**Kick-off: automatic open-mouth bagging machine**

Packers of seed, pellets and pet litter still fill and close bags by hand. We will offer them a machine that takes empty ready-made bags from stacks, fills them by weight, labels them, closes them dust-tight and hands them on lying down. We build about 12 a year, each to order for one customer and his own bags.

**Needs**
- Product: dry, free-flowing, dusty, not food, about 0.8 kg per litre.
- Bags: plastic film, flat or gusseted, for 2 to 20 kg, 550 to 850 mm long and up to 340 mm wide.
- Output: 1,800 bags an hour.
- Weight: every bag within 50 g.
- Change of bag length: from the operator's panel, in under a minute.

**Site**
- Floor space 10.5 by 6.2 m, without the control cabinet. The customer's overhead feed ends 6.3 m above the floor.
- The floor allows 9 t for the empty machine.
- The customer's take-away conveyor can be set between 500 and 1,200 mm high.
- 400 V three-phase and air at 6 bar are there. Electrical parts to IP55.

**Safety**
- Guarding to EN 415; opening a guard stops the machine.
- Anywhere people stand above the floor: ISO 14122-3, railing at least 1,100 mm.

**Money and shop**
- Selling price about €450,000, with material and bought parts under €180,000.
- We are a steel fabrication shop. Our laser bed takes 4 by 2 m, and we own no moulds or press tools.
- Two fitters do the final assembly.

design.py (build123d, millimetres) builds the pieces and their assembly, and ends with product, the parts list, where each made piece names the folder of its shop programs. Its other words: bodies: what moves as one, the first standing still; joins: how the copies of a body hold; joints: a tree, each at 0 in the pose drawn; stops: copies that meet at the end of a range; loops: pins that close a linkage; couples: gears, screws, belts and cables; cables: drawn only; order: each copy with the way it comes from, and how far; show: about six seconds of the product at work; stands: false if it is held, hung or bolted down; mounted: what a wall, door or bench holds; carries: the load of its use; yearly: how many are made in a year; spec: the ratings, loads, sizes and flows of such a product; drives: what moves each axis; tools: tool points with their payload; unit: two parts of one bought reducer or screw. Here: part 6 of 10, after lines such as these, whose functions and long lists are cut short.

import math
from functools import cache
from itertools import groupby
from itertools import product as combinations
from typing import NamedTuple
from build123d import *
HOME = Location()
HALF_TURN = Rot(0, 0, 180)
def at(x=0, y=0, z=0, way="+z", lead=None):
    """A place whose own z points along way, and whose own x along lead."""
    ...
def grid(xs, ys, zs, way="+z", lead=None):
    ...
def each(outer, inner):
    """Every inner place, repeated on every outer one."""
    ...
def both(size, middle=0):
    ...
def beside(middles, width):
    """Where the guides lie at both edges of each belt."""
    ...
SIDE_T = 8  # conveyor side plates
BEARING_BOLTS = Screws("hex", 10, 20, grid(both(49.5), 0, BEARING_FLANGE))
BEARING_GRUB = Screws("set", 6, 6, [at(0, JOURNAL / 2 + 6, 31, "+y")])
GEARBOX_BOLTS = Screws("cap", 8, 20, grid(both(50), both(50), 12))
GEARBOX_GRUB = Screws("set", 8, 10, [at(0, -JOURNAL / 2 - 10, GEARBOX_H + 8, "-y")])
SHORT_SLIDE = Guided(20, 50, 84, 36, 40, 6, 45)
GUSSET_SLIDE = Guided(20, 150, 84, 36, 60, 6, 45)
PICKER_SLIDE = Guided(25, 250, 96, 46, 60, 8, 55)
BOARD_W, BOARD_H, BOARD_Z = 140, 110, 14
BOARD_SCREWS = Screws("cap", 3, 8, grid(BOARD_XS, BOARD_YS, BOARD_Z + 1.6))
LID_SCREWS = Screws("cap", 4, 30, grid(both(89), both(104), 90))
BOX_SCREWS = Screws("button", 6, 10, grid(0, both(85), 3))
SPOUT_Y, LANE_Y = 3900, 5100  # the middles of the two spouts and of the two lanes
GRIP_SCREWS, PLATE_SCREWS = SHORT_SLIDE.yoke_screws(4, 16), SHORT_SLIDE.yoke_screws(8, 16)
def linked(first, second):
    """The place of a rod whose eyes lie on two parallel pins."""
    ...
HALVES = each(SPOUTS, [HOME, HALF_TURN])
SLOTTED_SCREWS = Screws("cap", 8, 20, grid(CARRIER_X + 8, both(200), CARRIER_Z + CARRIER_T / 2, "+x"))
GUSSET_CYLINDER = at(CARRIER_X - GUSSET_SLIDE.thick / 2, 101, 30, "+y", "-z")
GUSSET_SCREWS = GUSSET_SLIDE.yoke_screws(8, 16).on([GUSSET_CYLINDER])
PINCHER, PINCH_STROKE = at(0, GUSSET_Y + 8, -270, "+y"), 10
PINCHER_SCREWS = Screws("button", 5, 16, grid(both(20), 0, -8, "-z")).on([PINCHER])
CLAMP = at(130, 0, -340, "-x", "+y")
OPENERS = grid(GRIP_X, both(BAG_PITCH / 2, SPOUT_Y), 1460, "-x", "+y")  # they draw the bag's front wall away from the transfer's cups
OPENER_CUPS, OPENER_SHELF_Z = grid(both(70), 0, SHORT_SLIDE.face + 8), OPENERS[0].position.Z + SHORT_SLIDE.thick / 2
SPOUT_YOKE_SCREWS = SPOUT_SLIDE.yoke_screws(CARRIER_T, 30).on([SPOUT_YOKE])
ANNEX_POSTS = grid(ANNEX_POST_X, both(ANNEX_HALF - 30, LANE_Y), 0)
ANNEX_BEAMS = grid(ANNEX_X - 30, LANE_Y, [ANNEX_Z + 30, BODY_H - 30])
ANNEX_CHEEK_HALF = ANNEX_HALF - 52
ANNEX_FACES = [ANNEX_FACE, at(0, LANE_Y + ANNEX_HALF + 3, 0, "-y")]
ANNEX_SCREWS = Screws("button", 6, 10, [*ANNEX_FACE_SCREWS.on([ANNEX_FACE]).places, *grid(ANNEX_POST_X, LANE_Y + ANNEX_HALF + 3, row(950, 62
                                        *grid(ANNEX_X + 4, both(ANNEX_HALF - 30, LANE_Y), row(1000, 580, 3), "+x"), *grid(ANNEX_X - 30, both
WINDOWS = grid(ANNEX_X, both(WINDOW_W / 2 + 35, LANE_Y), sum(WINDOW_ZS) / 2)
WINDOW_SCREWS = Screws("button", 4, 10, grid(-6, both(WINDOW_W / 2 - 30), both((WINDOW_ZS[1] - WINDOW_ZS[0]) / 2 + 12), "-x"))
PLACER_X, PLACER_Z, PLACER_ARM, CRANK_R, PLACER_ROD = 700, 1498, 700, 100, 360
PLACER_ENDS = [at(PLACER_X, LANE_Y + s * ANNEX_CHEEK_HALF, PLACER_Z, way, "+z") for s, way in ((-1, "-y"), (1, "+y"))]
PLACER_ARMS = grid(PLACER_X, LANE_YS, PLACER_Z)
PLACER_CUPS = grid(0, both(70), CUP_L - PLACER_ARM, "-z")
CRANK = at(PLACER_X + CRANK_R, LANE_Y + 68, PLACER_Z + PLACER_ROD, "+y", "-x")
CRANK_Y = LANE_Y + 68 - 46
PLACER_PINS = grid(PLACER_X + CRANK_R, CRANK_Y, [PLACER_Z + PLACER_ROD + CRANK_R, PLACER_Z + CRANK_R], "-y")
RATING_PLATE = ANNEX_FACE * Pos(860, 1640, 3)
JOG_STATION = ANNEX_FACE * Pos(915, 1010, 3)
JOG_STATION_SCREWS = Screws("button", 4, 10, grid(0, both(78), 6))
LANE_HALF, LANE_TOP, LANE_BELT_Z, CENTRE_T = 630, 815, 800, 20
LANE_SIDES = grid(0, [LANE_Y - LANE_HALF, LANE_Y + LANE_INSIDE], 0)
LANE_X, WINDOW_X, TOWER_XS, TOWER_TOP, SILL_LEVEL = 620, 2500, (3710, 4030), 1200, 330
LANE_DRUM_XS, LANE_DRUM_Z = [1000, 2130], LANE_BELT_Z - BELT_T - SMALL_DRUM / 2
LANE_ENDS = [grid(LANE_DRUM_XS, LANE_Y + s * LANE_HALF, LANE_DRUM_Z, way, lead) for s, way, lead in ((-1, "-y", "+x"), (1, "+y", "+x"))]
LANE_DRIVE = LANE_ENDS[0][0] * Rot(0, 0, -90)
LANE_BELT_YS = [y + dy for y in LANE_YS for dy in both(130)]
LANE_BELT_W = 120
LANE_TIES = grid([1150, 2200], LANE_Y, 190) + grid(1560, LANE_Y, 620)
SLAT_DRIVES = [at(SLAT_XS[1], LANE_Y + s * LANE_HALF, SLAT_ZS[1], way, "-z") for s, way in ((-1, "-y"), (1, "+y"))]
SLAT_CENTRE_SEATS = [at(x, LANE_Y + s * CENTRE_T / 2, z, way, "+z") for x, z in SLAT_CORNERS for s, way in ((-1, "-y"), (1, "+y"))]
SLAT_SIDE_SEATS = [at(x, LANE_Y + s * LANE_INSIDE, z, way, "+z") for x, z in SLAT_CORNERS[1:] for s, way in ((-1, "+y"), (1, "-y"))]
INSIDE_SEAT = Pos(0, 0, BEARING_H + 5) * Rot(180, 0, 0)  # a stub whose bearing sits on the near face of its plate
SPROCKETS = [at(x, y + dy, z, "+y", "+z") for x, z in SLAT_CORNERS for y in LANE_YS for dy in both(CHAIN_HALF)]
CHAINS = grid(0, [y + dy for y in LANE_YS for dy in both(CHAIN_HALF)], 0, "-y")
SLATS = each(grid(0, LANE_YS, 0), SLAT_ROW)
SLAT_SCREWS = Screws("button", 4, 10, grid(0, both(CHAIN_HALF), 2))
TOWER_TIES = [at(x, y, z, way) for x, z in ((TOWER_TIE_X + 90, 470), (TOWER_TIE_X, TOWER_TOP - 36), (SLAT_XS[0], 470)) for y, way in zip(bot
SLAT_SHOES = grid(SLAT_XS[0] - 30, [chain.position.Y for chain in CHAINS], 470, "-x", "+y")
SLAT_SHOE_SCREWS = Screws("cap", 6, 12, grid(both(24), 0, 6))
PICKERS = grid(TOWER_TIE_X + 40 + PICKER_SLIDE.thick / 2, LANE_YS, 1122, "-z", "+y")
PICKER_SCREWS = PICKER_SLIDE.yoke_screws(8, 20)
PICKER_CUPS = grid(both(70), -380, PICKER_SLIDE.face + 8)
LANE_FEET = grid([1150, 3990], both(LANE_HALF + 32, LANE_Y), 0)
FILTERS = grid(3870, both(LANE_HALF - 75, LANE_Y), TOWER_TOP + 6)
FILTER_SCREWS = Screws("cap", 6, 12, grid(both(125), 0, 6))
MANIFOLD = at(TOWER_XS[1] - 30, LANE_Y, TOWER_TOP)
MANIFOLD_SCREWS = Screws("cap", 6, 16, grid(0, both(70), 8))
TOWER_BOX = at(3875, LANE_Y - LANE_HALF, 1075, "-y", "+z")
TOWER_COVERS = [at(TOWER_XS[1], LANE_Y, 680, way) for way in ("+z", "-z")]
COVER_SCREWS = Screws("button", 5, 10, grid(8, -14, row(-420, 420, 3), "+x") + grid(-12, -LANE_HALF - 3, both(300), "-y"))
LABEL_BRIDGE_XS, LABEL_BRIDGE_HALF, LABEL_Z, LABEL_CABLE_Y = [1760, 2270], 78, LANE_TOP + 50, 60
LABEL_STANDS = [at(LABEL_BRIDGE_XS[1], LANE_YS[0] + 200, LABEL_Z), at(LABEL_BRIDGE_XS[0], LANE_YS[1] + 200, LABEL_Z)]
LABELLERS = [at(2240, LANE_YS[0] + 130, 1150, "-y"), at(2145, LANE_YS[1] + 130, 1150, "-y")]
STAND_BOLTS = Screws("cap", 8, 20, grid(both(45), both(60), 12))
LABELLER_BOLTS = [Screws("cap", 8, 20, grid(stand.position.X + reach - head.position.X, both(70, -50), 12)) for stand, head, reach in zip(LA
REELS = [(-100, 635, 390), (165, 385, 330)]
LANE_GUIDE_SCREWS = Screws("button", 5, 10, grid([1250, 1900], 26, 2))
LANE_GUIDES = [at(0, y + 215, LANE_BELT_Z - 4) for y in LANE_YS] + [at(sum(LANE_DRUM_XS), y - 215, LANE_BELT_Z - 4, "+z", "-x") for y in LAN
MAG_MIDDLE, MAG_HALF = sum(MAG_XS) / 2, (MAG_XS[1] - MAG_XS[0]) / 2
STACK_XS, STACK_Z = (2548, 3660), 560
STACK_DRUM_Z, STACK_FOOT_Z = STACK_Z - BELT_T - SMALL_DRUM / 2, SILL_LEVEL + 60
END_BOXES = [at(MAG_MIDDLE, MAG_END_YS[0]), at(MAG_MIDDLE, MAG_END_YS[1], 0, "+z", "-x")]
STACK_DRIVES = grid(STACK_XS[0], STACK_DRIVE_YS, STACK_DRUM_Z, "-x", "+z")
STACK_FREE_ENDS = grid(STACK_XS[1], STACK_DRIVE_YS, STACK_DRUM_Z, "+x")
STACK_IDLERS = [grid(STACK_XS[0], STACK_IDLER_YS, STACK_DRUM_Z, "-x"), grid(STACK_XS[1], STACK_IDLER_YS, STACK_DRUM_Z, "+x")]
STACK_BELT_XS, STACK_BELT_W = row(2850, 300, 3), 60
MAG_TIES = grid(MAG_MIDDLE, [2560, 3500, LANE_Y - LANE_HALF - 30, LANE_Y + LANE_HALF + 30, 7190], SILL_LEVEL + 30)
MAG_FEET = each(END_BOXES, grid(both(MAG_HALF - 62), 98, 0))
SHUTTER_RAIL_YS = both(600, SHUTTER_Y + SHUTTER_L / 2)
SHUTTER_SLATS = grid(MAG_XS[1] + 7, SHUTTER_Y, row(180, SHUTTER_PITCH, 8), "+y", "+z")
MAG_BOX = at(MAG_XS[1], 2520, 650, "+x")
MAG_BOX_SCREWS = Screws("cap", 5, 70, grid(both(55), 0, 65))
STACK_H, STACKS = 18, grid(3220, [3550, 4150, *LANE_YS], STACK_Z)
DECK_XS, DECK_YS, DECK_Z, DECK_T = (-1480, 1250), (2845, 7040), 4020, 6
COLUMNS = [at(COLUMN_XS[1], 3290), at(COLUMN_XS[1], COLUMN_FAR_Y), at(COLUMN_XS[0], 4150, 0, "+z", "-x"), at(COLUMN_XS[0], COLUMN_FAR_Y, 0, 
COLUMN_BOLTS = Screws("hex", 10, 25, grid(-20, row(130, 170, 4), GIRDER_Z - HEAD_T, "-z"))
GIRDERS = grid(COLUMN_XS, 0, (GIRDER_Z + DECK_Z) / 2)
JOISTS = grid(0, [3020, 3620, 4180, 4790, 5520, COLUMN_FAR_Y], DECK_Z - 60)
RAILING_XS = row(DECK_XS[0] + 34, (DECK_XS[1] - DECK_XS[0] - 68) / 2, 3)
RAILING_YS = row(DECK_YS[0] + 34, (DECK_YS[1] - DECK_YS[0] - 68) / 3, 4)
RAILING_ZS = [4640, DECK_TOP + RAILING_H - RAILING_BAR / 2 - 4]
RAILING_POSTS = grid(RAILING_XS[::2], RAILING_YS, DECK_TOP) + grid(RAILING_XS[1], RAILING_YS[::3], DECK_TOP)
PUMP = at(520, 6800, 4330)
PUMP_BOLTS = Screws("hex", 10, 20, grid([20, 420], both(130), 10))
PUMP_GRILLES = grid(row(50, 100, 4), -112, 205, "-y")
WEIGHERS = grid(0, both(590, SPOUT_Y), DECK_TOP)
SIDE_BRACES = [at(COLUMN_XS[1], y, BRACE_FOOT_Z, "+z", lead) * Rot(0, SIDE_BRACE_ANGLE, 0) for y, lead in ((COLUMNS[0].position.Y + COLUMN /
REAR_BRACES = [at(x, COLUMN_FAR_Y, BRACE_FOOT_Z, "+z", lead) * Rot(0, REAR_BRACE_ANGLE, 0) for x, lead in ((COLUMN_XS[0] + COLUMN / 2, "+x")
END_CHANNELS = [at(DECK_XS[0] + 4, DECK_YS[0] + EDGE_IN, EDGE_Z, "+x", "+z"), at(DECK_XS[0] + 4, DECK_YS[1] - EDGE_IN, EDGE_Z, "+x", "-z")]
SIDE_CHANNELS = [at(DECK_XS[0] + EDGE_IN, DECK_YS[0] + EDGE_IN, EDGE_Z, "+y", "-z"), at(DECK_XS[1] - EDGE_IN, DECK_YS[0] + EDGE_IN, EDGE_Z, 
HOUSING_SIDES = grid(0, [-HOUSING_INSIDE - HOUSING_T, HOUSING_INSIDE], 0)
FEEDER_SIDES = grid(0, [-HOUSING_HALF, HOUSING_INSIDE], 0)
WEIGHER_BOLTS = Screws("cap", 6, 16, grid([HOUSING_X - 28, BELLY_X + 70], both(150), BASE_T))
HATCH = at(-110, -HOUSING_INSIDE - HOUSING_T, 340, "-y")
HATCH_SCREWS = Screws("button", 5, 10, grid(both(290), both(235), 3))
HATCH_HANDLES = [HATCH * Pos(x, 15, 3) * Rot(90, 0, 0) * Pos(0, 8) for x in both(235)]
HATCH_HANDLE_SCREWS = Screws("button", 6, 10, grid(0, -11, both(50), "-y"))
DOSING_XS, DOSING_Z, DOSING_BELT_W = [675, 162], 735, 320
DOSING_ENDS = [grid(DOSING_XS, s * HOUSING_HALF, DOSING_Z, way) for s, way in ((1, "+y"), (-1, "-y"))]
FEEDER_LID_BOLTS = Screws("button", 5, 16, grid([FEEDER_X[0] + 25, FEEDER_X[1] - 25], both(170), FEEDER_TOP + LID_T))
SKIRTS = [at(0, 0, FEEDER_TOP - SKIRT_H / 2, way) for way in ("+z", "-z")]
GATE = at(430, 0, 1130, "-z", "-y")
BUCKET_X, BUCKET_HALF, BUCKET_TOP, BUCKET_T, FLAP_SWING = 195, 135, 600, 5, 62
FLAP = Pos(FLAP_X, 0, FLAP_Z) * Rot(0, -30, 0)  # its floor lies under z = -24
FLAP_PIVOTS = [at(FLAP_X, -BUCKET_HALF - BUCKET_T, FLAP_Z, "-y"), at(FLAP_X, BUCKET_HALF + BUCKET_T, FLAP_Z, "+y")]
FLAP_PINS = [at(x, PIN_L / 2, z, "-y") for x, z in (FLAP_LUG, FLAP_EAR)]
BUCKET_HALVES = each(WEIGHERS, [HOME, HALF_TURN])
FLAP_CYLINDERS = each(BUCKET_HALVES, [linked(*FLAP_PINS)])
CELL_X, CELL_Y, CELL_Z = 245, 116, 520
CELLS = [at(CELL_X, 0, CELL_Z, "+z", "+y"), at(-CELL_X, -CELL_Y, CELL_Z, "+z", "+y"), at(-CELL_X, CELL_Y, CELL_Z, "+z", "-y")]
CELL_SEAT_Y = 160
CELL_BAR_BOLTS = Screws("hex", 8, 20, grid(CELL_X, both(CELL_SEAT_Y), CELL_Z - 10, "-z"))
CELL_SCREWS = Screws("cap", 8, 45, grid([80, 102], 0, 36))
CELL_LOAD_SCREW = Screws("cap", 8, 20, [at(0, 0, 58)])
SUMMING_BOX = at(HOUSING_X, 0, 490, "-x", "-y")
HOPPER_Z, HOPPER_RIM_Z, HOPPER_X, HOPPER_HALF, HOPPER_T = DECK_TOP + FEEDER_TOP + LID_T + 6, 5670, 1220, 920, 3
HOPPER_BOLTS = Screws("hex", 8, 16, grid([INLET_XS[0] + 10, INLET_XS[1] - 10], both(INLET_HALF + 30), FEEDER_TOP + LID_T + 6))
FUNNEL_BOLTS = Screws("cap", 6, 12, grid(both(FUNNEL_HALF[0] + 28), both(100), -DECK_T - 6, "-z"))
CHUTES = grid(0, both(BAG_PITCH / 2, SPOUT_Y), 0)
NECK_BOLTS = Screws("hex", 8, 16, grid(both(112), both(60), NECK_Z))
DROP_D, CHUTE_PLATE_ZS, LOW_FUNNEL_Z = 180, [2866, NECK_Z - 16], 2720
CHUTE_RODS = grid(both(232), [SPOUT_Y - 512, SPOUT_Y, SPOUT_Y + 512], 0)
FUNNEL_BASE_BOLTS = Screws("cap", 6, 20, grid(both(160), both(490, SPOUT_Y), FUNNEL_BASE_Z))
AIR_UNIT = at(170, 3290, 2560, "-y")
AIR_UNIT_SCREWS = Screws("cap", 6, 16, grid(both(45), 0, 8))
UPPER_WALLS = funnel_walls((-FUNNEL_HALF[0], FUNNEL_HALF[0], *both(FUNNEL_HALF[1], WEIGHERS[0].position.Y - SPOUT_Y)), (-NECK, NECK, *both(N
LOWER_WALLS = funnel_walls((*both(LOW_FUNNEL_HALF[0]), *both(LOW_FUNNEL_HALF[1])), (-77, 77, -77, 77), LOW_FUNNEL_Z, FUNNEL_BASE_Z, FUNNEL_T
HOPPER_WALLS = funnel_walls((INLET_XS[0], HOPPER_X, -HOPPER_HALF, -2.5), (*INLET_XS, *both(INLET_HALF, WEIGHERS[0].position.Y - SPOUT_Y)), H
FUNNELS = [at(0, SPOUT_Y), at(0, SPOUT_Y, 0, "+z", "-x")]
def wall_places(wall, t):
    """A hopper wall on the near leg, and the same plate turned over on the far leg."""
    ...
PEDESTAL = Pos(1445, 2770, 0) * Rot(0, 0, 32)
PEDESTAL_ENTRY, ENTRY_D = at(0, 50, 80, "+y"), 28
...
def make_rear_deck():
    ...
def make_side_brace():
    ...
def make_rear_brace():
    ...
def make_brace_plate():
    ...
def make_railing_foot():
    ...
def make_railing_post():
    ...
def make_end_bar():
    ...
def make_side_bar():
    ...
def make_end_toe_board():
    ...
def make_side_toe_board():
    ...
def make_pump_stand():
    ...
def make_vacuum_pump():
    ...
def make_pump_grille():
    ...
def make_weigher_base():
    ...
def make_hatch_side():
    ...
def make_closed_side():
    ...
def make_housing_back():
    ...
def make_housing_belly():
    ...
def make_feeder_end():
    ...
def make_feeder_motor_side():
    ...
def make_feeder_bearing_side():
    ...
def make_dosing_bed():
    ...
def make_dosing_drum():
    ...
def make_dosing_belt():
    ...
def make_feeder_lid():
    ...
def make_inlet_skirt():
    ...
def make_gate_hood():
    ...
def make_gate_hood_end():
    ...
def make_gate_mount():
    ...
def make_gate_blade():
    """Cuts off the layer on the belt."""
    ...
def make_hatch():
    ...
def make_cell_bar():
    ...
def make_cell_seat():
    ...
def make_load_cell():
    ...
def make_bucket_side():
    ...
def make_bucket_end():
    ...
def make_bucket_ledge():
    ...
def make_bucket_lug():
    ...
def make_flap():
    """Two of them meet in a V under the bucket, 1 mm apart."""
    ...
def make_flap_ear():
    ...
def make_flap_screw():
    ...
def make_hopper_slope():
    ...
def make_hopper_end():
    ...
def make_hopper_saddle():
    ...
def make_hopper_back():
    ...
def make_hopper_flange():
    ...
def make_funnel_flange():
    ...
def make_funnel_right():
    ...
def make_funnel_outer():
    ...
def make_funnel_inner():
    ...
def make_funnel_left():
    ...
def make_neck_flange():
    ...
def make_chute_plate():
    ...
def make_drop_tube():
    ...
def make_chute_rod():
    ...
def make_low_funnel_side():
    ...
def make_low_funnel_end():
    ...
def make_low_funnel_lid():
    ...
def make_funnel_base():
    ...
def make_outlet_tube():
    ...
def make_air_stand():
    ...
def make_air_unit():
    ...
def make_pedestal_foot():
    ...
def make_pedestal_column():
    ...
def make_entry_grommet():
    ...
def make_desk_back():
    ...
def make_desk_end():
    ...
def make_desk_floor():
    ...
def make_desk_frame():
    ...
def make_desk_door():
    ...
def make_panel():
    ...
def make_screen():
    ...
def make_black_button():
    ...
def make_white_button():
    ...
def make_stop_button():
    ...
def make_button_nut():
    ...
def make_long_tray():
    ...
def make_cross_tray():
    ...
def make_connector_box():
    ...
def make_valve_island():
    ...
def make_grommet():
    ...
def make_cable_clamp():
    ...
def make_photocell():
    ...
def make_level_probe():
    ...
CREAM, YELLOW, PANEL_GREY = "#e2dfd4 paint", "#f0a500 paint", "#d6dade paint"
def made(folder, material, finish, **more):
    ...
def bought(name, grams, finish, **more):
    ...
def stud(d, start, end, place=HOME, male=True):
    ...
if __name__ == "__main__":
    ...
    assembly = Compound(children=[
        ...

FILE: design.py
        *[place * make_gusset_yoke() for place in each(HALVES, [GUSSET_CYLINDER])],  # Gusset yoke
        *fitted(GUSSET_SLIDE.fixing, each(HALVES, [GUSSET_CYLINDER])),  # Cap screw M6x45
        *[place * make_gusset_arm() for place in HALVES],  # Gusset arm
        *fitted(GUSSET_SCREWS, HALVES),  # Cap screw M6x16
        *[place * make_pincher() for place in each(HALVES, [PINCHER])],  # Pincher
        *[place * make_pincher_jaw() for place in each(HALVES, [PINCHER])],  # Pincher jaw
        *fitted(PINCHER_SCREWS, HALVES),  # Button screw M5x16
        *[place * make_short_cylinder() for place in each(HALVES, [CLAMP])],  # Short cylinder
        *[place * make_short_yoke() for place in each(HALVES, [CLAMP])],  # Short yoke
        *fitted(SHORT_SLIDE.fixing, each(HALVES, [CLAMP])),  # Cap screw M6x45
        *[place * make_clamp_bar() for place in each(HALVES, [CLAMP])],  # Clamp bar
        *fitted(PLATE_SCREWS, each(HALVES, [CLAMP])),  # Cap screw M6x16
        *[place * make_clamp_pad() for place in each(HALVES, [CLAMP])],  # Clamp pad
        *fitted(SLOTTED_SCREWS, HALVES),  # Cap screw M8x20
        *fitted(SPOUT_YOKE_SCREWS),  # Cap screw M10x30
        HOME * make_opener_shelf(),  # Opener shelf-1
        *[place * make_short_cylinder() for place in OPENERS],  # Short cylinder
        *[place * make_short_yoke() for place in OPENERS],  # Short yoke
        *[place * make_clamp_bar() for place in OPENERS],  # Clamp bar
        *fitted(PLATE_SCREWS, OPENERS),  # Cap screw M6x16
        *[place * make_cup() for place in each(OPENERS, OPENER_CUPS)],  # Cup
        *fitted(SHORT_SLIDE.fixing, OPENERS),  # Cap screw M6x45
        *[place * make_annex_cheek() for place in grid(PLACER_X, [LANE_Y - ANNEX_CHEEK_HALF, LANE_Y + ANNEX_CHEEK_HALF - SIDE_T], PLACER_Z)],  # Annex cheek
        ANNEX_POSTS[0] * make_near_annex_post(),  # Near annex post-1
        ANNEX_POSTS[1] * make_far_annex_post(),  # Far annex post-1
        *[place * make_annex_beam() for place in ANNEX_BEAMS],  # Annex beam
        HOME * make_placer_motor_plate(),  # Placer motor plate-1
        PLACER_ENDS[0] * make_placer_shaft(),  # Placer shaft-1
        at(PLACER_X, CRANK_Y, PLACER_Z, "-y") * Rot(0, 0, 45) * make_placer_rocker(),  # Placer rocker-1
        *[place * make_placer_arm() for place in PLACER_ARMS],  # Placer arm
        *[place * make_placer_cup_bar() for place in PLACER_ARMS],  # Placer cup bar
        *[place * make_idle_stub() for place in PLACER_ENDS],  # Idle stub
        *[place * make_cup() for place in each(PLACER_ARMS, PLACER_CUPS)],  # Cup
        *[place * make_bearing_housing() for place in PLACER_ENDS],  # Bearing housing
        *[place * make_bearing_insert() for place in PLACER_ENDS],  # Bearing insert
        *fitted(BEARING_BOLTS, PLACER_ENDS),  # Bolt M10x20
        *fitted(BEARING_GRUB, PLACER_ENDS),  # Set screw M6x6
        CRANK * make_drive_stub(),  # Drive stub-7
        at(CRANK.position.X, CRANK_Y, CRANK.position.Z, "-y", "+z") * make_placer_crank(),  # Placer crank-1
        *[place * make_key() for place in [CRANK]],  # Key
        *[place * make_placer_gearmotor() for place in [CRANK]],  # Placer gearmotor
        *[place * make_placer_output() for place in [CRANK]],  # Placer output
        *fitted(GEARBOX_BOLTS, [CRANK]),  # Cap screw M8x20
        *fitted(GEARBOX_GRUB, [CRANK]),  # Set screw M8x10
        linked(*PLACER_PINS) * make_placer_rod(),  # Placer rod-1
        *[place * make_pivot_screw() for place in PLACER_PINS],  # Pivot screw
        HOME * make_annex_wall(),  # Annex wall-1
        *[place * make_annex_window() for place in WINDOWS],  # Annex window
        *fitted(WINDOW_SCREWS, WINDOWS),  # Button screw M4x10
        ANNEX_FACES[0] * make_annex_front(),  # Annex front-1
        ANNEX_FACES[1] * make_annex_back(),  # Annex back-1
        HOME * make_annex_roof(),  # Annex roof-1
        *fitted(ANNEX_SCREWS),  # Button screw M6x10
        RATING_PLATE * make_rating_plate(),  # Rating plate-1
        JOG_STATION * make_jog_station(),  # Jog station-1
        *fitted(JOG_STATION_SCREWS, [JOG_STATION]),  # Button screw M4x10
        LANE_SIDES[0] * make_near_lane_side(),  # Near lane side-1
        LANE_SIDES[0] * make_lane_sill(),  # Lane sill-1
        LANE_SIDES[0] * make_tower_cheek(),  # Tower cheek-1
        *[place * make_lane_tie() for place in LANE_TIES],  # Lane tie
        *[place * make_half_tie() for place in TOWER_TIES[::2]],  # Half tie
        HOME * make_tower_centre(),  # Tower centre-1
        HOME * make_lane_centre(),  # Lane centre-1
        *[place * make_half_tie() for place in TOWER_TIES[1::2]],  # Half tie
        LANE_SIDES[1] * make_far_lane_side(),  # Far lane side-1
        LANE_SIDES[1] * make_lane_sill(),  # Lane sill-2
        LANE_SIDES[1] * make_tower_cheek(),  # Tower cheek-2
        HOME * make_lane_bed(),  # Lane bed-1
        *[place * make_belt_guide() for place in grid(sum(LANE_DRUM_XS) / 2 - 200, beside(LANE_BELT_YS, LANE_BELT_W), LANE_BELT_Z - 4)],  # Belt guide
        HOME * make_placer_table(),  # Placer table-1
        MANIFOLD * Pos(0, 0, -25) * make_tower_bar(),  # Tower bar-1
        *[place * make_picker_mount() for place in PICKERS],  # Picker mount
        *[place * make_filter_shelf() for place in FILTERS],  # Filter shelf
        *[place * make_foot_lug() for place in each(LANE_FEET, [Pos(0, 0, 130)])],  # Foot lug
        *[place * make_lane_guide() for place in LANE_GUIDES],  # Lane guide
        *fitted(LANE_GUIDE_SCREWS, LANE_GUIDES),  # Button screw M5x10
        *[place * make_lane_bridge() for place in LANE_SIDES],  # Lane bridge
        *[place * make_label_bridge() for place in grid(LABEL_BRIDGE_XS, LANE_Y, LABEL_Z)],  # Label bridge
        *[place * make_short_foot() for place in LANE_FEET],  # Short foot
        *[place * make_lane_drum() for place in [LANE_DRIVE]],  # Lane drum
        *[place * make_small_drum_disc() for place in [LANE_DRIVE]],  # Small drum disc
        *[place * make_small_drum_disc() for place in LANE_ENDS[1][:1]],  # Small drum disc
        *[place * make_drive_stub() for place in [LANE_DRIVE]],  # Drive stub
        *[place * make_idle_stub() for place in LANE_ENDS[1][:1]],  # Idle stub
        *[place * make_bearing_housing() for place in LANE_ENDS[1][:1]],  # Bearing housing
        *[place * make_bearing_insert() for place in LANE_ENDS[1][:1]],  # Bearing insert
        *fitted(BEARING_BOLTS, LANE_ENDS[1][:1]),  # Bolt M10x20
        *fitted(BEARING_GRUB, LANE_ENDS[1][:1]),  # Set screw M6x6
        *[place * make_key() for place in [LANE_DRIVE]],  # Key
        *[place * make_belt_gearmotor() for place in [LANE_DRIVE]],  # Belt gearmotor
        *[place * make_belt_output() for place in [LANE_DRIVE]],  # Belt output
        *fitted(GEARBOX_BOLTS, [LANE_DRIVE]),  # Cap screw M8x20
        *fitted(GEARBOX_GRUB, [LANE_DRIVE]),  # Set screw M8x10
        *[place * make_lane_drum() for place in LANE_ENDS[0][1:]],  # Lane drum
        *[place * make_small_drum_disc() for place in LANE_ENDS[0][1:]],  # Small drum disc
        *[place * make_small_drum_disc() for place in LANE_ENDS[1][1:]],  # Small drum disc
        *[place * make_idle_stub() for place in LANE_ENDS[0][1:]],  # Idle stub
        *[place * make_idle_stub() for place in LANE_ENDS[1][1:]],  # Idle stub
        *[place * make_bearing_housing() for place in LANE_ENDS[0][1:]],  # Bearing housing
        *[place * make_bearing_insert() for place in LANE_ENDS[0][1:]],  # Bearing insert
        *fitted(BEARING_BOLTS, LANE_ENDS[0][1:]),  # Bolt M10x20
        *fitted(BEARING_GRUB, LANE_ENDS[0][1:]),  # Set screw M6x6
        *[place * make_bearing_housing() for place in LANE_ENDS[1][1:]],  # Bearing housing
        *[place * make_bearing_insert() for place in LANE_ENDS[1][1:]],  # Bearing insert
        *fitted(BEARING_BOLTS, LANE_ENDS[1][1:]),  # Bolt M10x20
        *fitted(BEARING_GRUB, LANE_ENDS[1][1:]),  # Set screw M6x6
        *[place * make_lane_belt() for place in grid(0, LANE_BELT_YS, LANE_DRUM_Z, "-y")],  # Lane belt
        *[place * make_slat_drive_shaft() for place in SLAT_CENTRE_SEATS[:2]],  # Slat drive shaft
        *[place * make_slat_shaft() for place in SLAT_CENTRE_SEATS[2:]],  # Slat shaft
        *[place * make_sprocket() for place in SPROCKETS],  # Sprocket
        *[place * make_idle_stub() for place in each(SLAT_CENTRE_SEATS, [INSIDE_SEAT])],  # Idle stub
        *[place * make_drive_stub() for place in SLAT_DRIVES],  # Drive stub
        *[place * make_idle_stub() for place in each(SLAT_SIDE_SEATS, [INSIDE_SEAT])],  # Idle stub
        *[place * make_bearing_housing() for place in SLAT_CENTRE_SEATS],  # Bearing housing
        *[place * make_bearing_insert() for place in SLAT_CENTRE_SEATS],  # Bearing insert
        *fitted(BEARING_GRUB, SLAT_CENTRE_SEATS),  # Set screw M6x6
        *[place * make_bearing_housing() for place in SLAT_SIDE_SEATS],  # Bearing housing
        *[place * make_bearing_insert() for place in SLAT_SIDE_SEATS],  # Bearing insert
        *fitted(BEARING_GRUB, SLAT_SIDE_SEATS),  # Set screw M6x6
        *fitted(BEARING_BOLTS, SLAT_CENTRE_SEATS + SLAT_SIDE_SEATS),  # Bolt M10x20
        *[place * make_key() for place in SLAT_DRIVES],  # Key
        *[place * make_slat_gearmotor() for place in SLAT_DRIVES],  # Slat gearmotor
        *[place * make_slat_output() for place in SLAT_DRIVES],  # Slat output
        *fitted(GEARBOX_BOLTS, SLAT_DRIVES),  # Cap screw M8x20
        *fitted(GEARBOX_GRUB, SLAT_DRIVES),  # Set screw M8x10
        *[place * make_slat_shoe() for place in SLAT_SHOES],  # Slat shoe
        *fitted(SLAT_SHOE_SCREWS, SLAT_SHOES),  # Cap screw M6x12
        *[place * make_slat_chain() for place in CHAINS],  # Slat chain
        *[place * make_slat() for place in SLATS],  # Slat
        *fitted(SLAT_SCREWS, SLATS),  # Button screw M4x10
        *[place * make_picker_cylinder() for place in PICKERS],  # Picker cylinder
        *[place * make_picker_yoke() for place in PICKERS],  # Picker yoke
        *fitted(PICKER_SLIDE.fixing, PICKERS),  # Cap screw M8x55
        *[place * make_picker_arm() for place in PICKERS],  # Picker arm
        *[place * make_long_cup() for place in each(PICKERS, PICKER_CUPS)],  # Long cup
        *fitted(PICKER_SCREWS, PICKERS),  # Cap screw M8x20
        TOWER_COVERS[0] * make_cover_post(),  # Cover post-1
        *[place * make_tower_cover() for place in TOWER_COVERS],  # Tower cover
        *fitted(COVER_SCREWS, TOWER_COVERS),  # Button screw M5x10
        *[place * make_vacuum_valve() for place in FILTERS],  # Vacuum valve
        *[place * make_vacuum_filter() for place in FILTERS],  # Vacuum filter
        *fitted(FILTER_SCREWS, FILTERS),  # Cap screw M6x12
        MANIFOLD * make_manifold(),  # Manifold-1
        *fitted(MANIFOLD_SCREWS, [MANIFOLD]),  # Cap screw M6x16
        *[place * make_junction_box() for place in [TOWER_BOX]],  # Junction box
        *fitted(BOX_SCREWS, [TOWER_BOX]),  # Button screw M6x10
        *[place * make_sensor_board() for place in each([TOWER_BOX], [Pos(0, 0, BOARD_Z)])],  # Sensor board
        *fitted(BOARD_SCREWS, [TOWER_BOX]),  # Cap screw M3x8
        *[place * make_junction_lid() for place in [TOWER_BOX]],  # Junction lid
        *fitted(LID_SCREWS, [TOWER_BOX]),  # Cap screw M4x30
        LABEL_STANDS[0] * make_near_label_stand(),  # Near label stand-1
        LABEL_STANDS[1] * make_far_label_stand(),  # Far label stand-1
        *fitted(STAND_BOLTS, LABEL_STANDS),  # Cap screw M8x20
        *[place * make_labeller() for place in LABELLERS],  # Labeller
        *[place * make_label_printer() for place in LABELLERS],  # Label printer
        *[place * make_supply_reel() for place in LABELLERS],  # Supply reel
        *[place * make_rewind_reel() for place in LABELLERS],  # Rewind reel
        *[place * make_reel_hub() for place in each(LABELLERS, [Pos(x, y) for x, y, _ in REELS])],  # Reel hub
        *fitted(LABELLER_BOLTS[0], LABELLERS[:1]),  # Cap screw M8x20
        *fitted(LABELLER_BOLTS[1], LABELLERS[1:]),  # Cap screw M8x20
        *[place * make_magazine_tie() for place in MAG_TIES],  # Magazine tie
        HOME * make_near_stack_wall(),  # Near stack wall-1
        HOME * make_near_stack_side(),  # Near stack side-1
        HOME * make_far_stack_wall(),  # Far stack wall-1
        HOME * make_far_stack_side(),  # Far stack side-1
        HOME * make_near_stack_bed(),  # Near stack bed-1
        HOME * make_far_stack_bed(),  # Far stack bed-1
        *[place * make_belt_guide() for place in grid(beside(STACK_BELT_XS, STACK_BELT_W), both(900, LANE_Y), STACK_Z - 4, "+z", "+y")],  # Belt guide
        *[place * make_foot_lug() for place in each(MAG_FEET, [Pos(0, 0, SILL_LEVEL + 10)])],  # Foot lug
        HOME * make_near_magazine_wall(),  # Near magazine wall-1
        HOME * make_far_magazine_wall(),  # Far magazine wall-1
        *[place * make_end_box_cheek() for place in each(END_BOXES, grid([-MAG_HALF, MAG_HALF - 4], 0, 0))],  # End box cheek
        *[place * make_end_box() for place in END_BOXES],  # End box
        *[place * make_shutter_rail() for place in grid(0, SHUTTER_RAIL_YS, 0)],  # Shutter rail
        *[place * make_shutter_slat() for place in each(SHUTTER_SLATS, [Pos(0, 7)])],  # Shutter slat
        *[place * make_levelling_foot() for place in MAG_FEET],  # Levelling foot
        *[place * make_stack_drum() for place in STACK_DRIVES],  # Stack drum
        *[place * make_small_drum_disc() for place in STACK_DRIVES],  # Small drum disc
        *[place * make_small_drum_disc() for place in STACK_FREE_ENDS],  # Small drum disc
        *[place * make_drive_stub() for place in STACK_DRIVES],  # Drive stub
        *[place * make_idle_stub() for place in STACK_FREE_ENDS],  # Idle stub
        *[place * make_bearing_housing() for place in STACK_FREE_ENDS],  # Bearing housing
        *[place * make_bearing_insert() for place in STACK_FREE_ENDS],  # Bearing insert
        *fitted(BEARING_BOLTS, STACK_FREE_ENDS),  # Bolt M10x20
        *fitted(BEARING_GRUB, STACK_FREE_ENDS),  # Set screw M6x6
        *[place * make_key() for place in STACK_DRIVES],  # Key
        *[place * make_stack_gearmotor() for place in STACK_DRIVES],  # Stack gearmotor
        *[place * make_stack_output() for place in STACK_DRIVES],  # Stack output
        *fitted(GEARBOX_BOLTS, STACK_DRIVES),  # Cap screw M8x20
        *fitted(GEARBOX_GRUB, STACK_DRIVES),  # Set screw M8x10
        *[place * make_stack_drum() for place in STACK_IDLERS[0]],  # Stack drum
        *[place * make_small_drum_disc() for place in STACK_IDLERS[0]],  # Small drum disc
        *[place * make_small_drum_disc() for place in STACK_IDLERS[1]],  # Small drum disc
        *[place * make_idle_stub() for place in STACK_IDLERS[0]],  # Idle stub
        *[place * make_idle_stub() for place in STACK_IDLERS[1]],  # Idle stub
        *[place * make_bearing_housing() for place in STACK_IDLERS[0]],  # Bearing housing
        *[place * make_bearing_insert() for place in STACK_IDLERS[0]],  # Bearing insert
        *fitted(BEARING_BOLTS, STACK_IDLERS[0]),  # Bolt M10x20
        *fitted(BEARING_GRUB, STACK_IDLERS[0]),  # Set screw M6x6
        *[place * make_bearing_housing() for place in STACK_IDLERS[1]],  # Bearing housing
        *[place * make_bearing_insert() for place in STACK_IDLERS[1]],  # Bearing insert
        *fitted(BEARING_BOLTS, STACK_IDLERS[1]),  # Bolt M10x20
        *fitted(BEARING_GRUB, STACK_IDLERS[1]),  # Set screw M6x6
        *[place * make_near_stack_belt() for place in grid(STACK_BELT_XS, 0, STACK_DRUM_Z, "+x")],  # Near stack belt
        *[place * make_far_stack_belt() for place in grid(STACK_BELT_XS, 0, STACK_DRUM_Z, "+x")],  # Far stack belt
        MAG_BOX * make_magazine_box(),  # Magazine box-1
        *fitted(MAG_BOX_SCREWS, [MAG_BOX]),  # Cap screw M5x70
        *[place * make_bag_stack() for place in STACKS],  # Bag stack
        *[place * make_column_foot() for place in COLUMNS],  # Column foot
        *[place * make_column() for place in COLUMNS],  # Column
        *[place * make_long_gusset() for place in COLUMNS],  # Long gusset
        *[place * make_short_gusset() for place in COLUMNS],  # Short gusset
        *[place * make_column_head() for place in COLUMNS],  # Column head
        GIRDERS[0] * make_left_girder(),  # Left girder-1
        *[place * make_joist() for place in JOISTS],  # Joist
        GIRDERS[1] * make_right_girder(),  # Right girder-1
        *[place * make_end_channel() for place in END_CHANNELS],  # End channel
        *[place * make_side_channel() for place in SIDE_CHANNELS],  # Side channel
        HOME * make_front_deck(),  # Front deck-1
        HOME * make_middle_deck(),  # Middle deck-1
        HOME * make_rear_deck(),  # Rear deck-1
        PUMP * make_pump_stand(),  # Pump stand-1
        *[place * make_railing_foot() for place in RAILING_POSTS],  # Railing foot
        *[place * make_railing_post() for place in RAILING_POSTS],  # Railing post
        *[place * make_end_bar() for place in grid(RAILING_XS[:2], RAILING_YS[::3], RAILING_ZS)],  # End bar
        *[place * make_side_bar() for place in grid(RAILING_XS[::2], RAILING_YS[:3], RAILING_ZS)],  # Side bar
        *[place * make_end_toe_board() for place in grid(0, [DECK_YS[0], DECK_YS[1] - 4], 0)],  # End toe board
        *[place * make_side_toe_board() for place in grid([DECK_XS[0], DECK_XS[1] - 4], [DECK_YS[0] + 4, sum(DECK_YS) / 2], 0)],  # Side toe board
        *fitted(COLUMN_BOLTS, COLUMNS),  # Bolt M10x25
        *[place * make_side_brace() for place in SIDE_BRACES],  # Side brace
        *[place * make_rear_brace() for place in REAR_BRACES],  # Rear brace
        HOME * make_brace_plate(),  # Brace plate-1
        PUMP * make_vacuum_pump(),  # Vacuum pump-1
        *[place * make_pump_grille() for place in each([PUMP], PUMP_GRILLES)],  # Pump grille
        *fitted(PUMP_BOLTS, [PUMP]),  # Bolt M10x20
        HOME * make_funnel_base(),  # Funnel base-1
        *[place * make_outlet_tube() for place in CHUTES],  # Outlet tube
        *[place * make_low_funnel_side() for place in each(each(CHUTES, [HOME, HALF_TURN]), [LOWER_WALLS[0][0].location])],  # Low funnel side
        *[place * make_low_funnel_end() for place in each(each(CHUTES, [HOME, HALF_TURN]), [LOWER_WALLS[1][0].location])],  # Low funnel end
        *[place * make_low_funnel_lid() for place in CHUTES],  # Low funnel lid
        AIR_UNIT * make_air_stand(),  # Air stand-1
        *fitted(FUNNEL_BASE_BOLTS),  # Cap screw M6x20
        AIR_UNIT * make_air_unit(),  # Air unit-1
        *fitted(AIR_UNIT_SCREWS, [AIR_UNIT]),  # Cap screw M6x16
        *[place * make_drop_tube() for place in CHUTES],  # Drop tube
        *[place * make_chute_plate() for place in grid(0, SPOUT_Y, CHUTE_PLATE_ZS)],  # Chute plate
        *[place * make_chute_rod() for place in CHUTE_RODS],  # Chute rod
        *[place * make_funnel_flange() for place in WEIGHERS],  # Funnel flange
        *[place * make_funnel_right() for place in each(FUNNELS, [UPPER_WALLS[0][0].location])],  # Funnel right
        *[place * make_funnel_outer() for place in each(FUNNELS, [UPPER_WALLS[1][0].location])],  # Funnel outer
        *[place * make_funnel_inner() for place in each(FUNNELS, [UPPER_WALLS[2][0].location])],  # Funnel inner
        *[place * make_funnel_left() for place in each(FUNNELS, [UPPER_WALLS[3][0].location])],  # Funnel left
        *[place * make_neck_flange() for place in CHUTES],  # Neck flange
        *fitted(NECK_BOLTS, CHUTES),  # Bolt M8x16
        *fitted(FUNNEL_BOLTS, WEIGHERS),  # Cap screw M6x12
        *[place * make_weigher_base() for place in WEIGHERS],  # Weigher base
        *[place * make_closed_side() for place in each(WEIGHERS, HOUSING_SIDES[1:])],  # Closed side
        *[place * make_cell_seat() for place in each(WEIGHERS, grid(both(CELL_X), CELL_SEAT_Y, CELL_Z))],  # Cell seat
        *[place * make_housing_back() for place in WEIGHERS],  # Housing back
        *[place * make_housing_belly() for place in WEIGHERS],  # Housing belly
        *[place * make_cell_seat() for place in each(WEIGHERS, grid(both(CELL_X), -CELL_SEAT_Y, CELL_Z, "+z", "-x"))],  # Cell seat
        *[place * make_hatch_side() for place in each(WEIGHERS, HOUSING_SIDES[:1])],  # Hatch side
        *[place * make_feeder_end() for place in WEIGHERS],  # Feeder end
        *[place * make_feeder_motor_side() for place in each(WEIGHERS, FEEDER_SIDES[1:])],  # Feeder motor side
        *[place * make_dosing_bed() for place in WEIGHERS],  # Dosing bed
        *[place * make_feeder_bearing_side() for place in each(WEIGHERS, FEEDER_SIDES[:1])],  # Feeder bearing side

        *[place * make_bucket_side() for place in each(WEIGHERS, grid(0, [-BUCKET_HALF - BUCKET_T, BUCKET_HALF], 0))],  # Bucket side
        *[place * make_bucket_end() for place in BUCKET_HALVES],  # Bucket end
        *[place * make_bucket_ledge() for place in BUCKET_HALVES],  # Bucket ledge
        *[place * make_bucket_lug() for place in BUCKET_HALVES],  # Bucket lug
        *[place * make_flap() for place in each(BUCKET_HALVES, [FLAP])],  # Flap
        *[place * make_flap_ear() for place in each(BUCKET_HALVES, [FLAP])],  # Flap ear
        *[place * make_flap_screw() for place in each(BUCKET_HALVES, FLAP_PIVOTS)],  # Flap screw
        *[place * make_swing_cylinder() for place in FLAP_CYLINDERS],  # Swing cylinder
        *[place * make_swing_rod() for place in FLAP_CYLINDERS],  # Swing rod
        *[place * make_pivot_screw() for place in each(BUCKET_HALVES, FLAP_PINS[:1])],  # Pivot screw
        *[place * make_pivot_screw() for place in each(BUCKET_HALVES, FLAP_PINS[1:])],  # Pivot screw
        *[place * make_cell_bar() for place in BUCKET_HALVES],  # Cell bar
        *[place * make_load_cell() for place in each(WEIGHERS, CELLS)],  # Load cell
        *fitted(CELL_SCREWS, each(WEIGHERS, CELLS)),  # Cap screw M8x45
        *fitted(CELL_LOAD_SCREW, each(WEIGHERS, CELLS)),  # Cap screw M8x20
        *fitted(CELL_BAR_BOLTS, BUCKET_HALVES),  # Bolt M8x20
        *[place * make_dosing_drum() for place in [WEIGHERS[0] * DOSING_ENDS[0][0]]],  # Dosing drum
        *[place * make_small_drum_disc() for place in [WEIGHERS[0] * DOSING_ENDS[0][0]]],  # Small drum disc
        *[place * make_small_drum_disc() for place in [WEIGHERS[0] * DOSING_ENDS[1][0]]],  # Small drum disc
        *[place * make_drive_stub() for place in [WEIGHERS[0] * DOSING_ENDS[0][0]]],  # Drive stub
        *[place * make_idle_stub() for place in [WEIGHERS[0] * DOSING_ENDS[1][0]]],  # Idle stub
        *[place * make_bearing_housing() for place in [WEIGHERS[0] * DOSING_ENDS[1][0]]],  # Bearing housing
        *[place * make_bearing_insert() for place in [WEIGHERS[0] * DOSING_ENDS[1][0]]],  # Bearing insert
        *fitted(BEARING_BOLTS, [WEIGHERS[0] * DOSING_ENDS[1][0]]),  # Bolt M10x20
        *fitted(BEARING_GRUB, [WEIGHERS[0] * DOSING_ENDS[1][0]]),  # Set screw M6x6
        *[place * make_key() for place in [WEIGHERS[0] * DOSING_ENDS[0][0]]],  # Key
        *[place * make_dosing_gearmotor() for place in [WEIGHERS[0] * DOSING_ENDS[0][0]]],  # Dosing gearmotor
        *[place * make_dosing_output() for place in [WEIGHERS[0] * DOSING_ENDS[0][0]]],  # Dosing output
        *fitted(GEARBOX_BOLTS, [WEIGHERS[0] * DOSING_ENDS[0][0]]),  # Cap screw M8x20
        *fitted(GEARBOX_GRUB, [WEIGHERS[0] * DOSING_ENDS[0][0]]),  # Set screw M8x10
        *[place * make_dosing_drum() for place in [WEIGHERS[0] * DOSING_ENDS[0][1]]],  # Dosing drum
        *[place * make_small_drum_disc() for place in [WEIGHERS[0] * DOSING_ENDS[0][1]]],  # Small drum disc
        *[place * make_small_drum_disc() for place in [WEIGHERS[0] * DOSING_ENDS[1][1]]],  # Small drum disc
        *[place * make_idle_stub() for place in [WEIGHERS[0] * DOSING_ENDS[0][1]]],  # Idle stub
        *[place * make_idle_stub() for place in [WEIGHERS[0] * DOSING_ENDS[1][1]]],  # Idle stub
        *[place * make_bearing_housing() for place in [WEIGHERS[0] * DOSING_ENDS[0][1]]],  # Bearing housing
        *[place * make_bearing_insert() for place in [WEIGHERS[0] * DOSING_ENDS[0][1]]],  # Bearing insert
        *fitted(BEARING_BOLTS, [WEIGHERS[0] * DOSING_ENDS[0][1]]),  # Bolt M10x20
        *fitted(BEARING_GRUB, [WEIGHERS[0] * DOSING_ENDS[0][1]]),  # Set screw M6x6
        *[place * make_bearing_housing() for place in [WEIGHERS[0] * DOSING_ENDS[1][1]]],  # Bearing housing
        *[place * make_bearing_insert() for place in [WEIGHERS[0] * DOSING_ENDS[1][1]]],  # Bearing insert
        *fitted(BEARING_BOLTS, [WEIGHERS[0] * DOSING_ENDS[1][1]]),  # Bolt M10x20
        *fitted(BEARING_GRUB, [WEIGHERS[0] * DOSING_ENDS[1][1]]),  # Set screw M6x6
        *[place * make_dosing_drum() for place in [WEIGHERS[1] * DOSING_ENDS[0][0]]],  # Dosing drum
        *[place * make_small_drum_disc() for place in [WEIGHERS[1] * DOSING_ENDS[0][0]]],  # Small drum disc
        *[place * make_small_drum_disc() for place in [WEIGHERS[1] * DOSING_ENDS[1][0]]],  # Small drum disc
        *[place * make_drive_stub() for place in [WEIGHERS[1] * DOSING_ENDS[0][0]]],  # Drive stub
        *[place * make_idle_stub() for place in [WEIGHERS[1] * DOSING_ENDS[1][0]]],  # Idle stub
        *[place * make_bearing_housing() for place in [WEIGHERS[1] * DOSING_ENDS[1][0]]],  # Bearing housing
        *[place * make_bearing_insert() for place in [WEIGHERS[1] * DOSING_ENDS[1][0]]],  # Bearing insert
        *fitted(BEARING_BOLTS, [WEIGHERS[1] * DOSING_ENDS[1][0]]),  # Bolt M10x20
        *fitted(BEARING_GRUB, [WEIGHERS[1] * DOSING_ENDS[1][0]]),  # Set screw M6x6
        *[place * make_key() for place in [WEIGHERS[1] * DOSING_ENDS[0][0]]],  # Key
        *[place * make_dosing_gearmotor() for place in [WEIGHERS[1] * DOSING_ENDS[0][0]]],  # Dosing gearmotor
        *[place * make_dosing_output() for place in [WEIGHERS[1] * DOSING_ENDS[0][0]]],  # Dosing output
        *fitted(GEARBOX_BOLTS, [WEIGHERS[1] * DOSING_ENDS[0][0]]),  # Cap screw M8x20
        *fitted(GEARBOX_GRUB, [WEIGHERS[1] * DOSING_ENDS[0][0]]),  # Set screw M8x10
        *[place * make_dosing_drum() for place in [WEIGHERS[1] * DOSING_ENDS[0][1]]],  # Dosing drum
        *[place * make_small_drum_disc() for place in [WEIGHERS[1] * DOSING_ENDS[0][1]]],  # Small drum disc
        *[place * make_small_drum_disc() for place in [WEIGHERS[1] * DOSING_ENDS[1][1]]],  # Small drum disc
        *[place * make_idle_stub() for place in [WEIGHERS[1] * DOSING_ENDS[0][1]]],  # Idle stub
        *[place * make_idle_stub() for place in [WEIGHERS[1] * DOSING_ENDS[1][1]]],  # Idle stub
        *[place * make_bearing_housing() for place in [WEIGHERS[1] * DOSING_ENDS[0][1]]],  # Bearing housing
        *[place * make_bearing_insert() for place in [WEIGHERS[1] * DOSING_ENDS[0][1]]],  # Bearing insert
        *fitted(BEARING_BOLTS, [WEIGHERS[1] * DOSING_ENDS[0][1]]),  # Bolt M10x20
        *fitted(BEARING_GRUB, [WEIGHERS[1] * DOSING_ENDS[0][1]]),  # Set screw M6x6
        *[place * make_bearing_housing() for place in [WEIGHERS[1] * DOSING_ENDS[1][1]]],  # Bearing housing
        *[place * make_bearing_insert() for place in [WEIGHERS[1] * DOSING_ENDS[1][1]]],  # Bearing insert
        *fitted(BEARING_BOLTS, [WEIGHERS[1] * DOSING_ENDS[1][1]]),  # Bolt M10x20
        *fitted(BEARING_GRUB, [WEIGHERS[1] * DOSING_ENDS[1][1]]),  # Set screw M6x6
        *[place * make_dosing_belt() for place in each(WEIGHERS, [at(0, 0, DOSING_Z, "-y")])],  # Dosing belt
        *[place * make_feeder_lid() for place in WEIGHERS],  # Feeder lid
        *[place * make_inlet_skirt() for place in each(WEIGHERS, SKIRTS)],  # Inlet skirt
        *[place * make_gate_mount() for place in WEIGHERS],  # Gate mount
        *[place * make_gate_hood() for place in WEIGHERS],  # Gate hood
        *[place * make_gate_hood_end() for place in each(WEIGHERS, grid([-93, 330], 0, 0))],  # Gate hood end
        *[place * make_short_cylinder() for place in each(WEIGHERS, [GATE])],  # Short cylinder
        *[place * make_short_yoke() for place in each(WEIGHERS, [GATE])],  # Short yoke
        *[place * make_gate_blade() for place in each(WEIGHERS, [GATE])],  # Gate blade
        *fitted(GRIP_SCREWS, each(WEIGHERS, [GATE])),  # Cap screw M6x16
        *fitted(SHORT_SLIDE.fixing, each(WEIGHERS, [GATE])),  # Cap screw M6x45
        *fitted(FEEDER_LID_BOLTS, WEIGHERS),  # Button screw M5x16
        *[place * make_hatch() for place in each(WEIGHERS, [HATCH])],  # Hatch
        *[place * make_door_handle() for place in each(WEIGHERS, HATCH_HANDLES)],  # Door handle
        *fitted(HATCH_HANDLE_SCREWS, each(WEIGHERS, HATCH_HANDLES)),  # Button screw M6x10
        *fitted(HATCH_SCREWS, each(WEIGHERS, [HATCH])),  # Button screw M5x10
        *[place * make_junction_box() for place in each(WEIGHERS, [SUMMING_BOX])],  # Junction box
        *fitted(BOX_SCREWS, each(WEIGHERS, [SUMMING_BOX])),  # Button screw M6x10
        *[place * make_summing_board() for place in each(each(WEIGHERS, [SUMMING_BOX]), [Pos(0, 0, BOARD_Z)])],  # Summing board
        *fitted(BOARD_SCREWS, each(WEIGHERS, [SUMMING_BOX])),  # Cap screw M3x8
        *[place * make_junction_lid() for place in each(WEIGHERS, [SUMMING_BOX])],  # Junction lid
        *fitted(LID_SCREWS, each(WEIGHERS, [SUMMING_BOX])),  # Cap screw M4x30
        *fitted(WEIGHER_BOLTS, WEIGHERS),  # Cap screw M6x16
        *[place * make_hopper_flange() for place in WEIGHERS],  # Hopper flange
        *[place * make_hopper_back() for place in wall_places(HOPPER_WALLS[3], HOPPER_T)],  # Hopper back
        *[place * make_hopper_saddle() for place in wall_places(HOPPER_WALLS[2], HOPPER_T)],  # Hopper saddle
        *[place * make_hopper_end() for place in wall_places(HOPPER_WALLS[1], HOPPER_T)],  # Hopper end
        *[place * make_hopper_slope() for place in wall_places(HOPPER_WALLS[0], HOPPER_T)],  # Hopper slope
        *fitted(HOPPER_BOLTS, WEIGHERS),  # Bolt M8x16
        PEDESTAL * make_pedestal_foot(),  # Pedestal foot-1
        PEDESTAL * make_pedestal_column(),  # Pedestal column-1
        DESK * Pos(0, -DESK_H / 2) * make_desk_floor(),  # Desk floor-1
        DESK * make_desk_back(),  # Desk back-1
        DESK * Pos(0, DESK_H / 2 - DESK_T) * make_desk_end(),  # Desk end-1
        DESK * make_desk_frame(),  # Desk frame-1
        PEDESTAL * PEDESTAL_ENTRY * make_entry_grommet(),  # Entry grommet-1
        DESK * make_desk_door(),  # Desk door-1
        DESK * SCREEN_AT * make_panel(),  # Panel-1
        DESK * SCREEN_AT * make_screen(),  # Screen-1
        *fitted(SCREEN_SCREWS, [DESK * SCREEN_AT]),  # Button screw M4x10
        *[place * make_black_button() for place in each([DESK], BLACK_BUTTONS)],  # Black button
        *[place * make_white_button() for place in each([DESK], WHITE_BUTTONS)],  # White button
        DESK * STOP_BUTTON * make_stop_button(),  # Stop button-1
        *[place * make_button_nut() for place in each([DESK], [*BLACK_BUTTONS, *WHITE_BUTTONS, STOP_BUTTON])],  # Button nut
        *fitted(DESK_SCREWS, [DESK]),  # Button screw M5x10
        HOME * make_long_tray(),  # Long tray-1
        HOME * make_cross_tray(),  # Cross tray-1
        *fitted(TRAY_SCREWS),  # Button screw M6x10
        CONNECTOR_BOX * make_connector_box(),  # Connector box-1
        *fitted(CONNECTOR_SCREWS, [CONNECTOR_BOX]),  # Cap screw M6x12
        *[place * make_valve_island() for place in HEAD_ISLANDS],  # Valve island
        *fitted(ISLAND_SCREWS, HEAD_ISLANDS),  # Cap screw M5x12
        *[place * make_valve_island() for place in BEAM_ISLANDS],  # Valve island
        *fitted(ISLAND_SCREWS, BEAM_ISLANDS),  # Cap screw M5x12
        *[place * make_valve_island() for place in SPOUT_ISLANDS],  # Valve island
        *fitted(ISLAND_SCREWS, SPOUT_ISLANDS),  # Cap screw M5x12
        *[place * make_valve_island() for place in [OUT_ISLAND]],  # Valve island
        *fitted(ISLAND_SCREWS, [OUT_ISLAND]),  # Cap screw M5x12
        *[place * make_valve_island() for place in [OPENER_ISLAND]],  # Valve island
        *fitted(ISLAND_SCREWS, [OPENER_ISLAND]),  # Cap screw M5x12
        *[place * make_cable_clamp() for place in CABLE_CLAMPS],  # Cable clamp
        *fitted(CABLE_CLAMP_SCREWS, CABLE_CLAMPS),  # Cap screw M6x12
        EXIT_EYE * make_photocell(),  # Photocell-1
        *[place * make_valve_island() for place in [TOWER_ISLAND]],  # Valve island
        *fitted(ISLAND_SCREWS, [TOWER_ISLAND]),  # Cap screw M5x12
        *[place * make_photocell() for place in INDEX_EYES],  # Photocell
        *[place * make_photocell() for place in LANE_EYES],  # Photocell
        *fitted(EARTH_STUDS),  # Button screw M6x10
        *[place * make_grommet() for place in ROOF_GROMMETS],  # Grommet
        *[place * make_grommet() for place in LABEL_GROMMETS],  # Grommet
        *[place * make_valve_island() for place in each(WEIGHERS, [WEIGHER_ISLAND])],  # Valve island
        *fitted(ISLAND_SCREWS, each(WEIGHERS, [WEIGHER_ISLAND])),  # Cap screw M5x12
        *[place * make_level_probe() for place in LEVEL_PROBES],  # Level probe
        *[place * make_grommet() for place in DECK_GROMMETS + each(WEIGHERS, [WEIGHER_GROMMET])],  # Grommet
    ])

product = {
    "name": "Twin-spout open-mouth bagging machine",
    "yearly": 12,
    "pieces": {
        "Body foot": made("body_foot", "mild steel S235", CREAM),
        "Corner post": made("corner_post", "mild steel S235", CREAM),
        "End post": made("end_post", "mild steel S235", CREAM),
        "Middle leg": made("middle_leg", "mild steel S235", CREAM),
        "Rear sill": made("rear_sill", "mild steel S235", CREAM),
        "Front sill": made("front_sill", "mild steel S235", CREAM),
        "End sill": made("end_sill", "mild steel S235", CREAM),
        "Cross tie": made("cross_tie", "mild steel S235", CREAM),
        "Mullion": made("mullion", "mild steel S235", CREAM),
        "Middle post": made("middle_post", "mild steel S235", CREAM),
        "Hinge stile": made("hinge_stile", "mild steel S235", CREAM),
        "Plain stile": made("plain_stile", "mild steel S235", CREAM),
        "Rear lintel": made("rear_lintel", "mild steel S235", CREAM),
        "Front lintel": made("front_lintel", "mild steel S235", CREAM),
        "End lintel": made("end_lintel", "mild steel S235", CREAM),
        "Funnel tie": made("funnel_tie", "mild steel S235", CREAM),
        "Eye pad": made("eye_pad", "mild steel S235", CREAM),
        "Exit roof": made("exit_roof", "mild steel S235", CREAM),
        "Button screw M6x10": {"bought": "ISO7380 M6x10"},
        "Sealer roof": made("sealer_roof", "mild steel S235", CREAM),
        "Spout roof": made("spout_roof", "mild steel S235", CREAM),
        "Placer roof": made("placer_roof", "mild steel S235", CREAM),
        "Eye bolt": bought("lifting eye bolt DIN 580 M20, 1,200 kg", 450, "zinc steel", threads=[stud(20, 0, -30)]),
        "End panel": made("end_panel", "mild steel S235", CREAM),
        "Button screw M6x12": {"bought": "ISO7380 M6x12"},
        "Rear pane": made("rear_pane", "PC", "clear"),
        "Spout pane": made("spout_pane", "PC", "clear"),
        "Door switch": bought("coded magnetic safety switch and stop for two doors, 24 V, two channels", 120, "#c0281e plastic"),
        "Door magnet": bought("magnetic catch for two doors", 120, "#c0281e plastic"),
        "Cap screw M5x35": {"bought": "ISO4762 M5x35"},
        "Exit door": made("exit_door", "PC", "clear"),
        "Sealer door": made("sealer_door", "PC", "clear"),
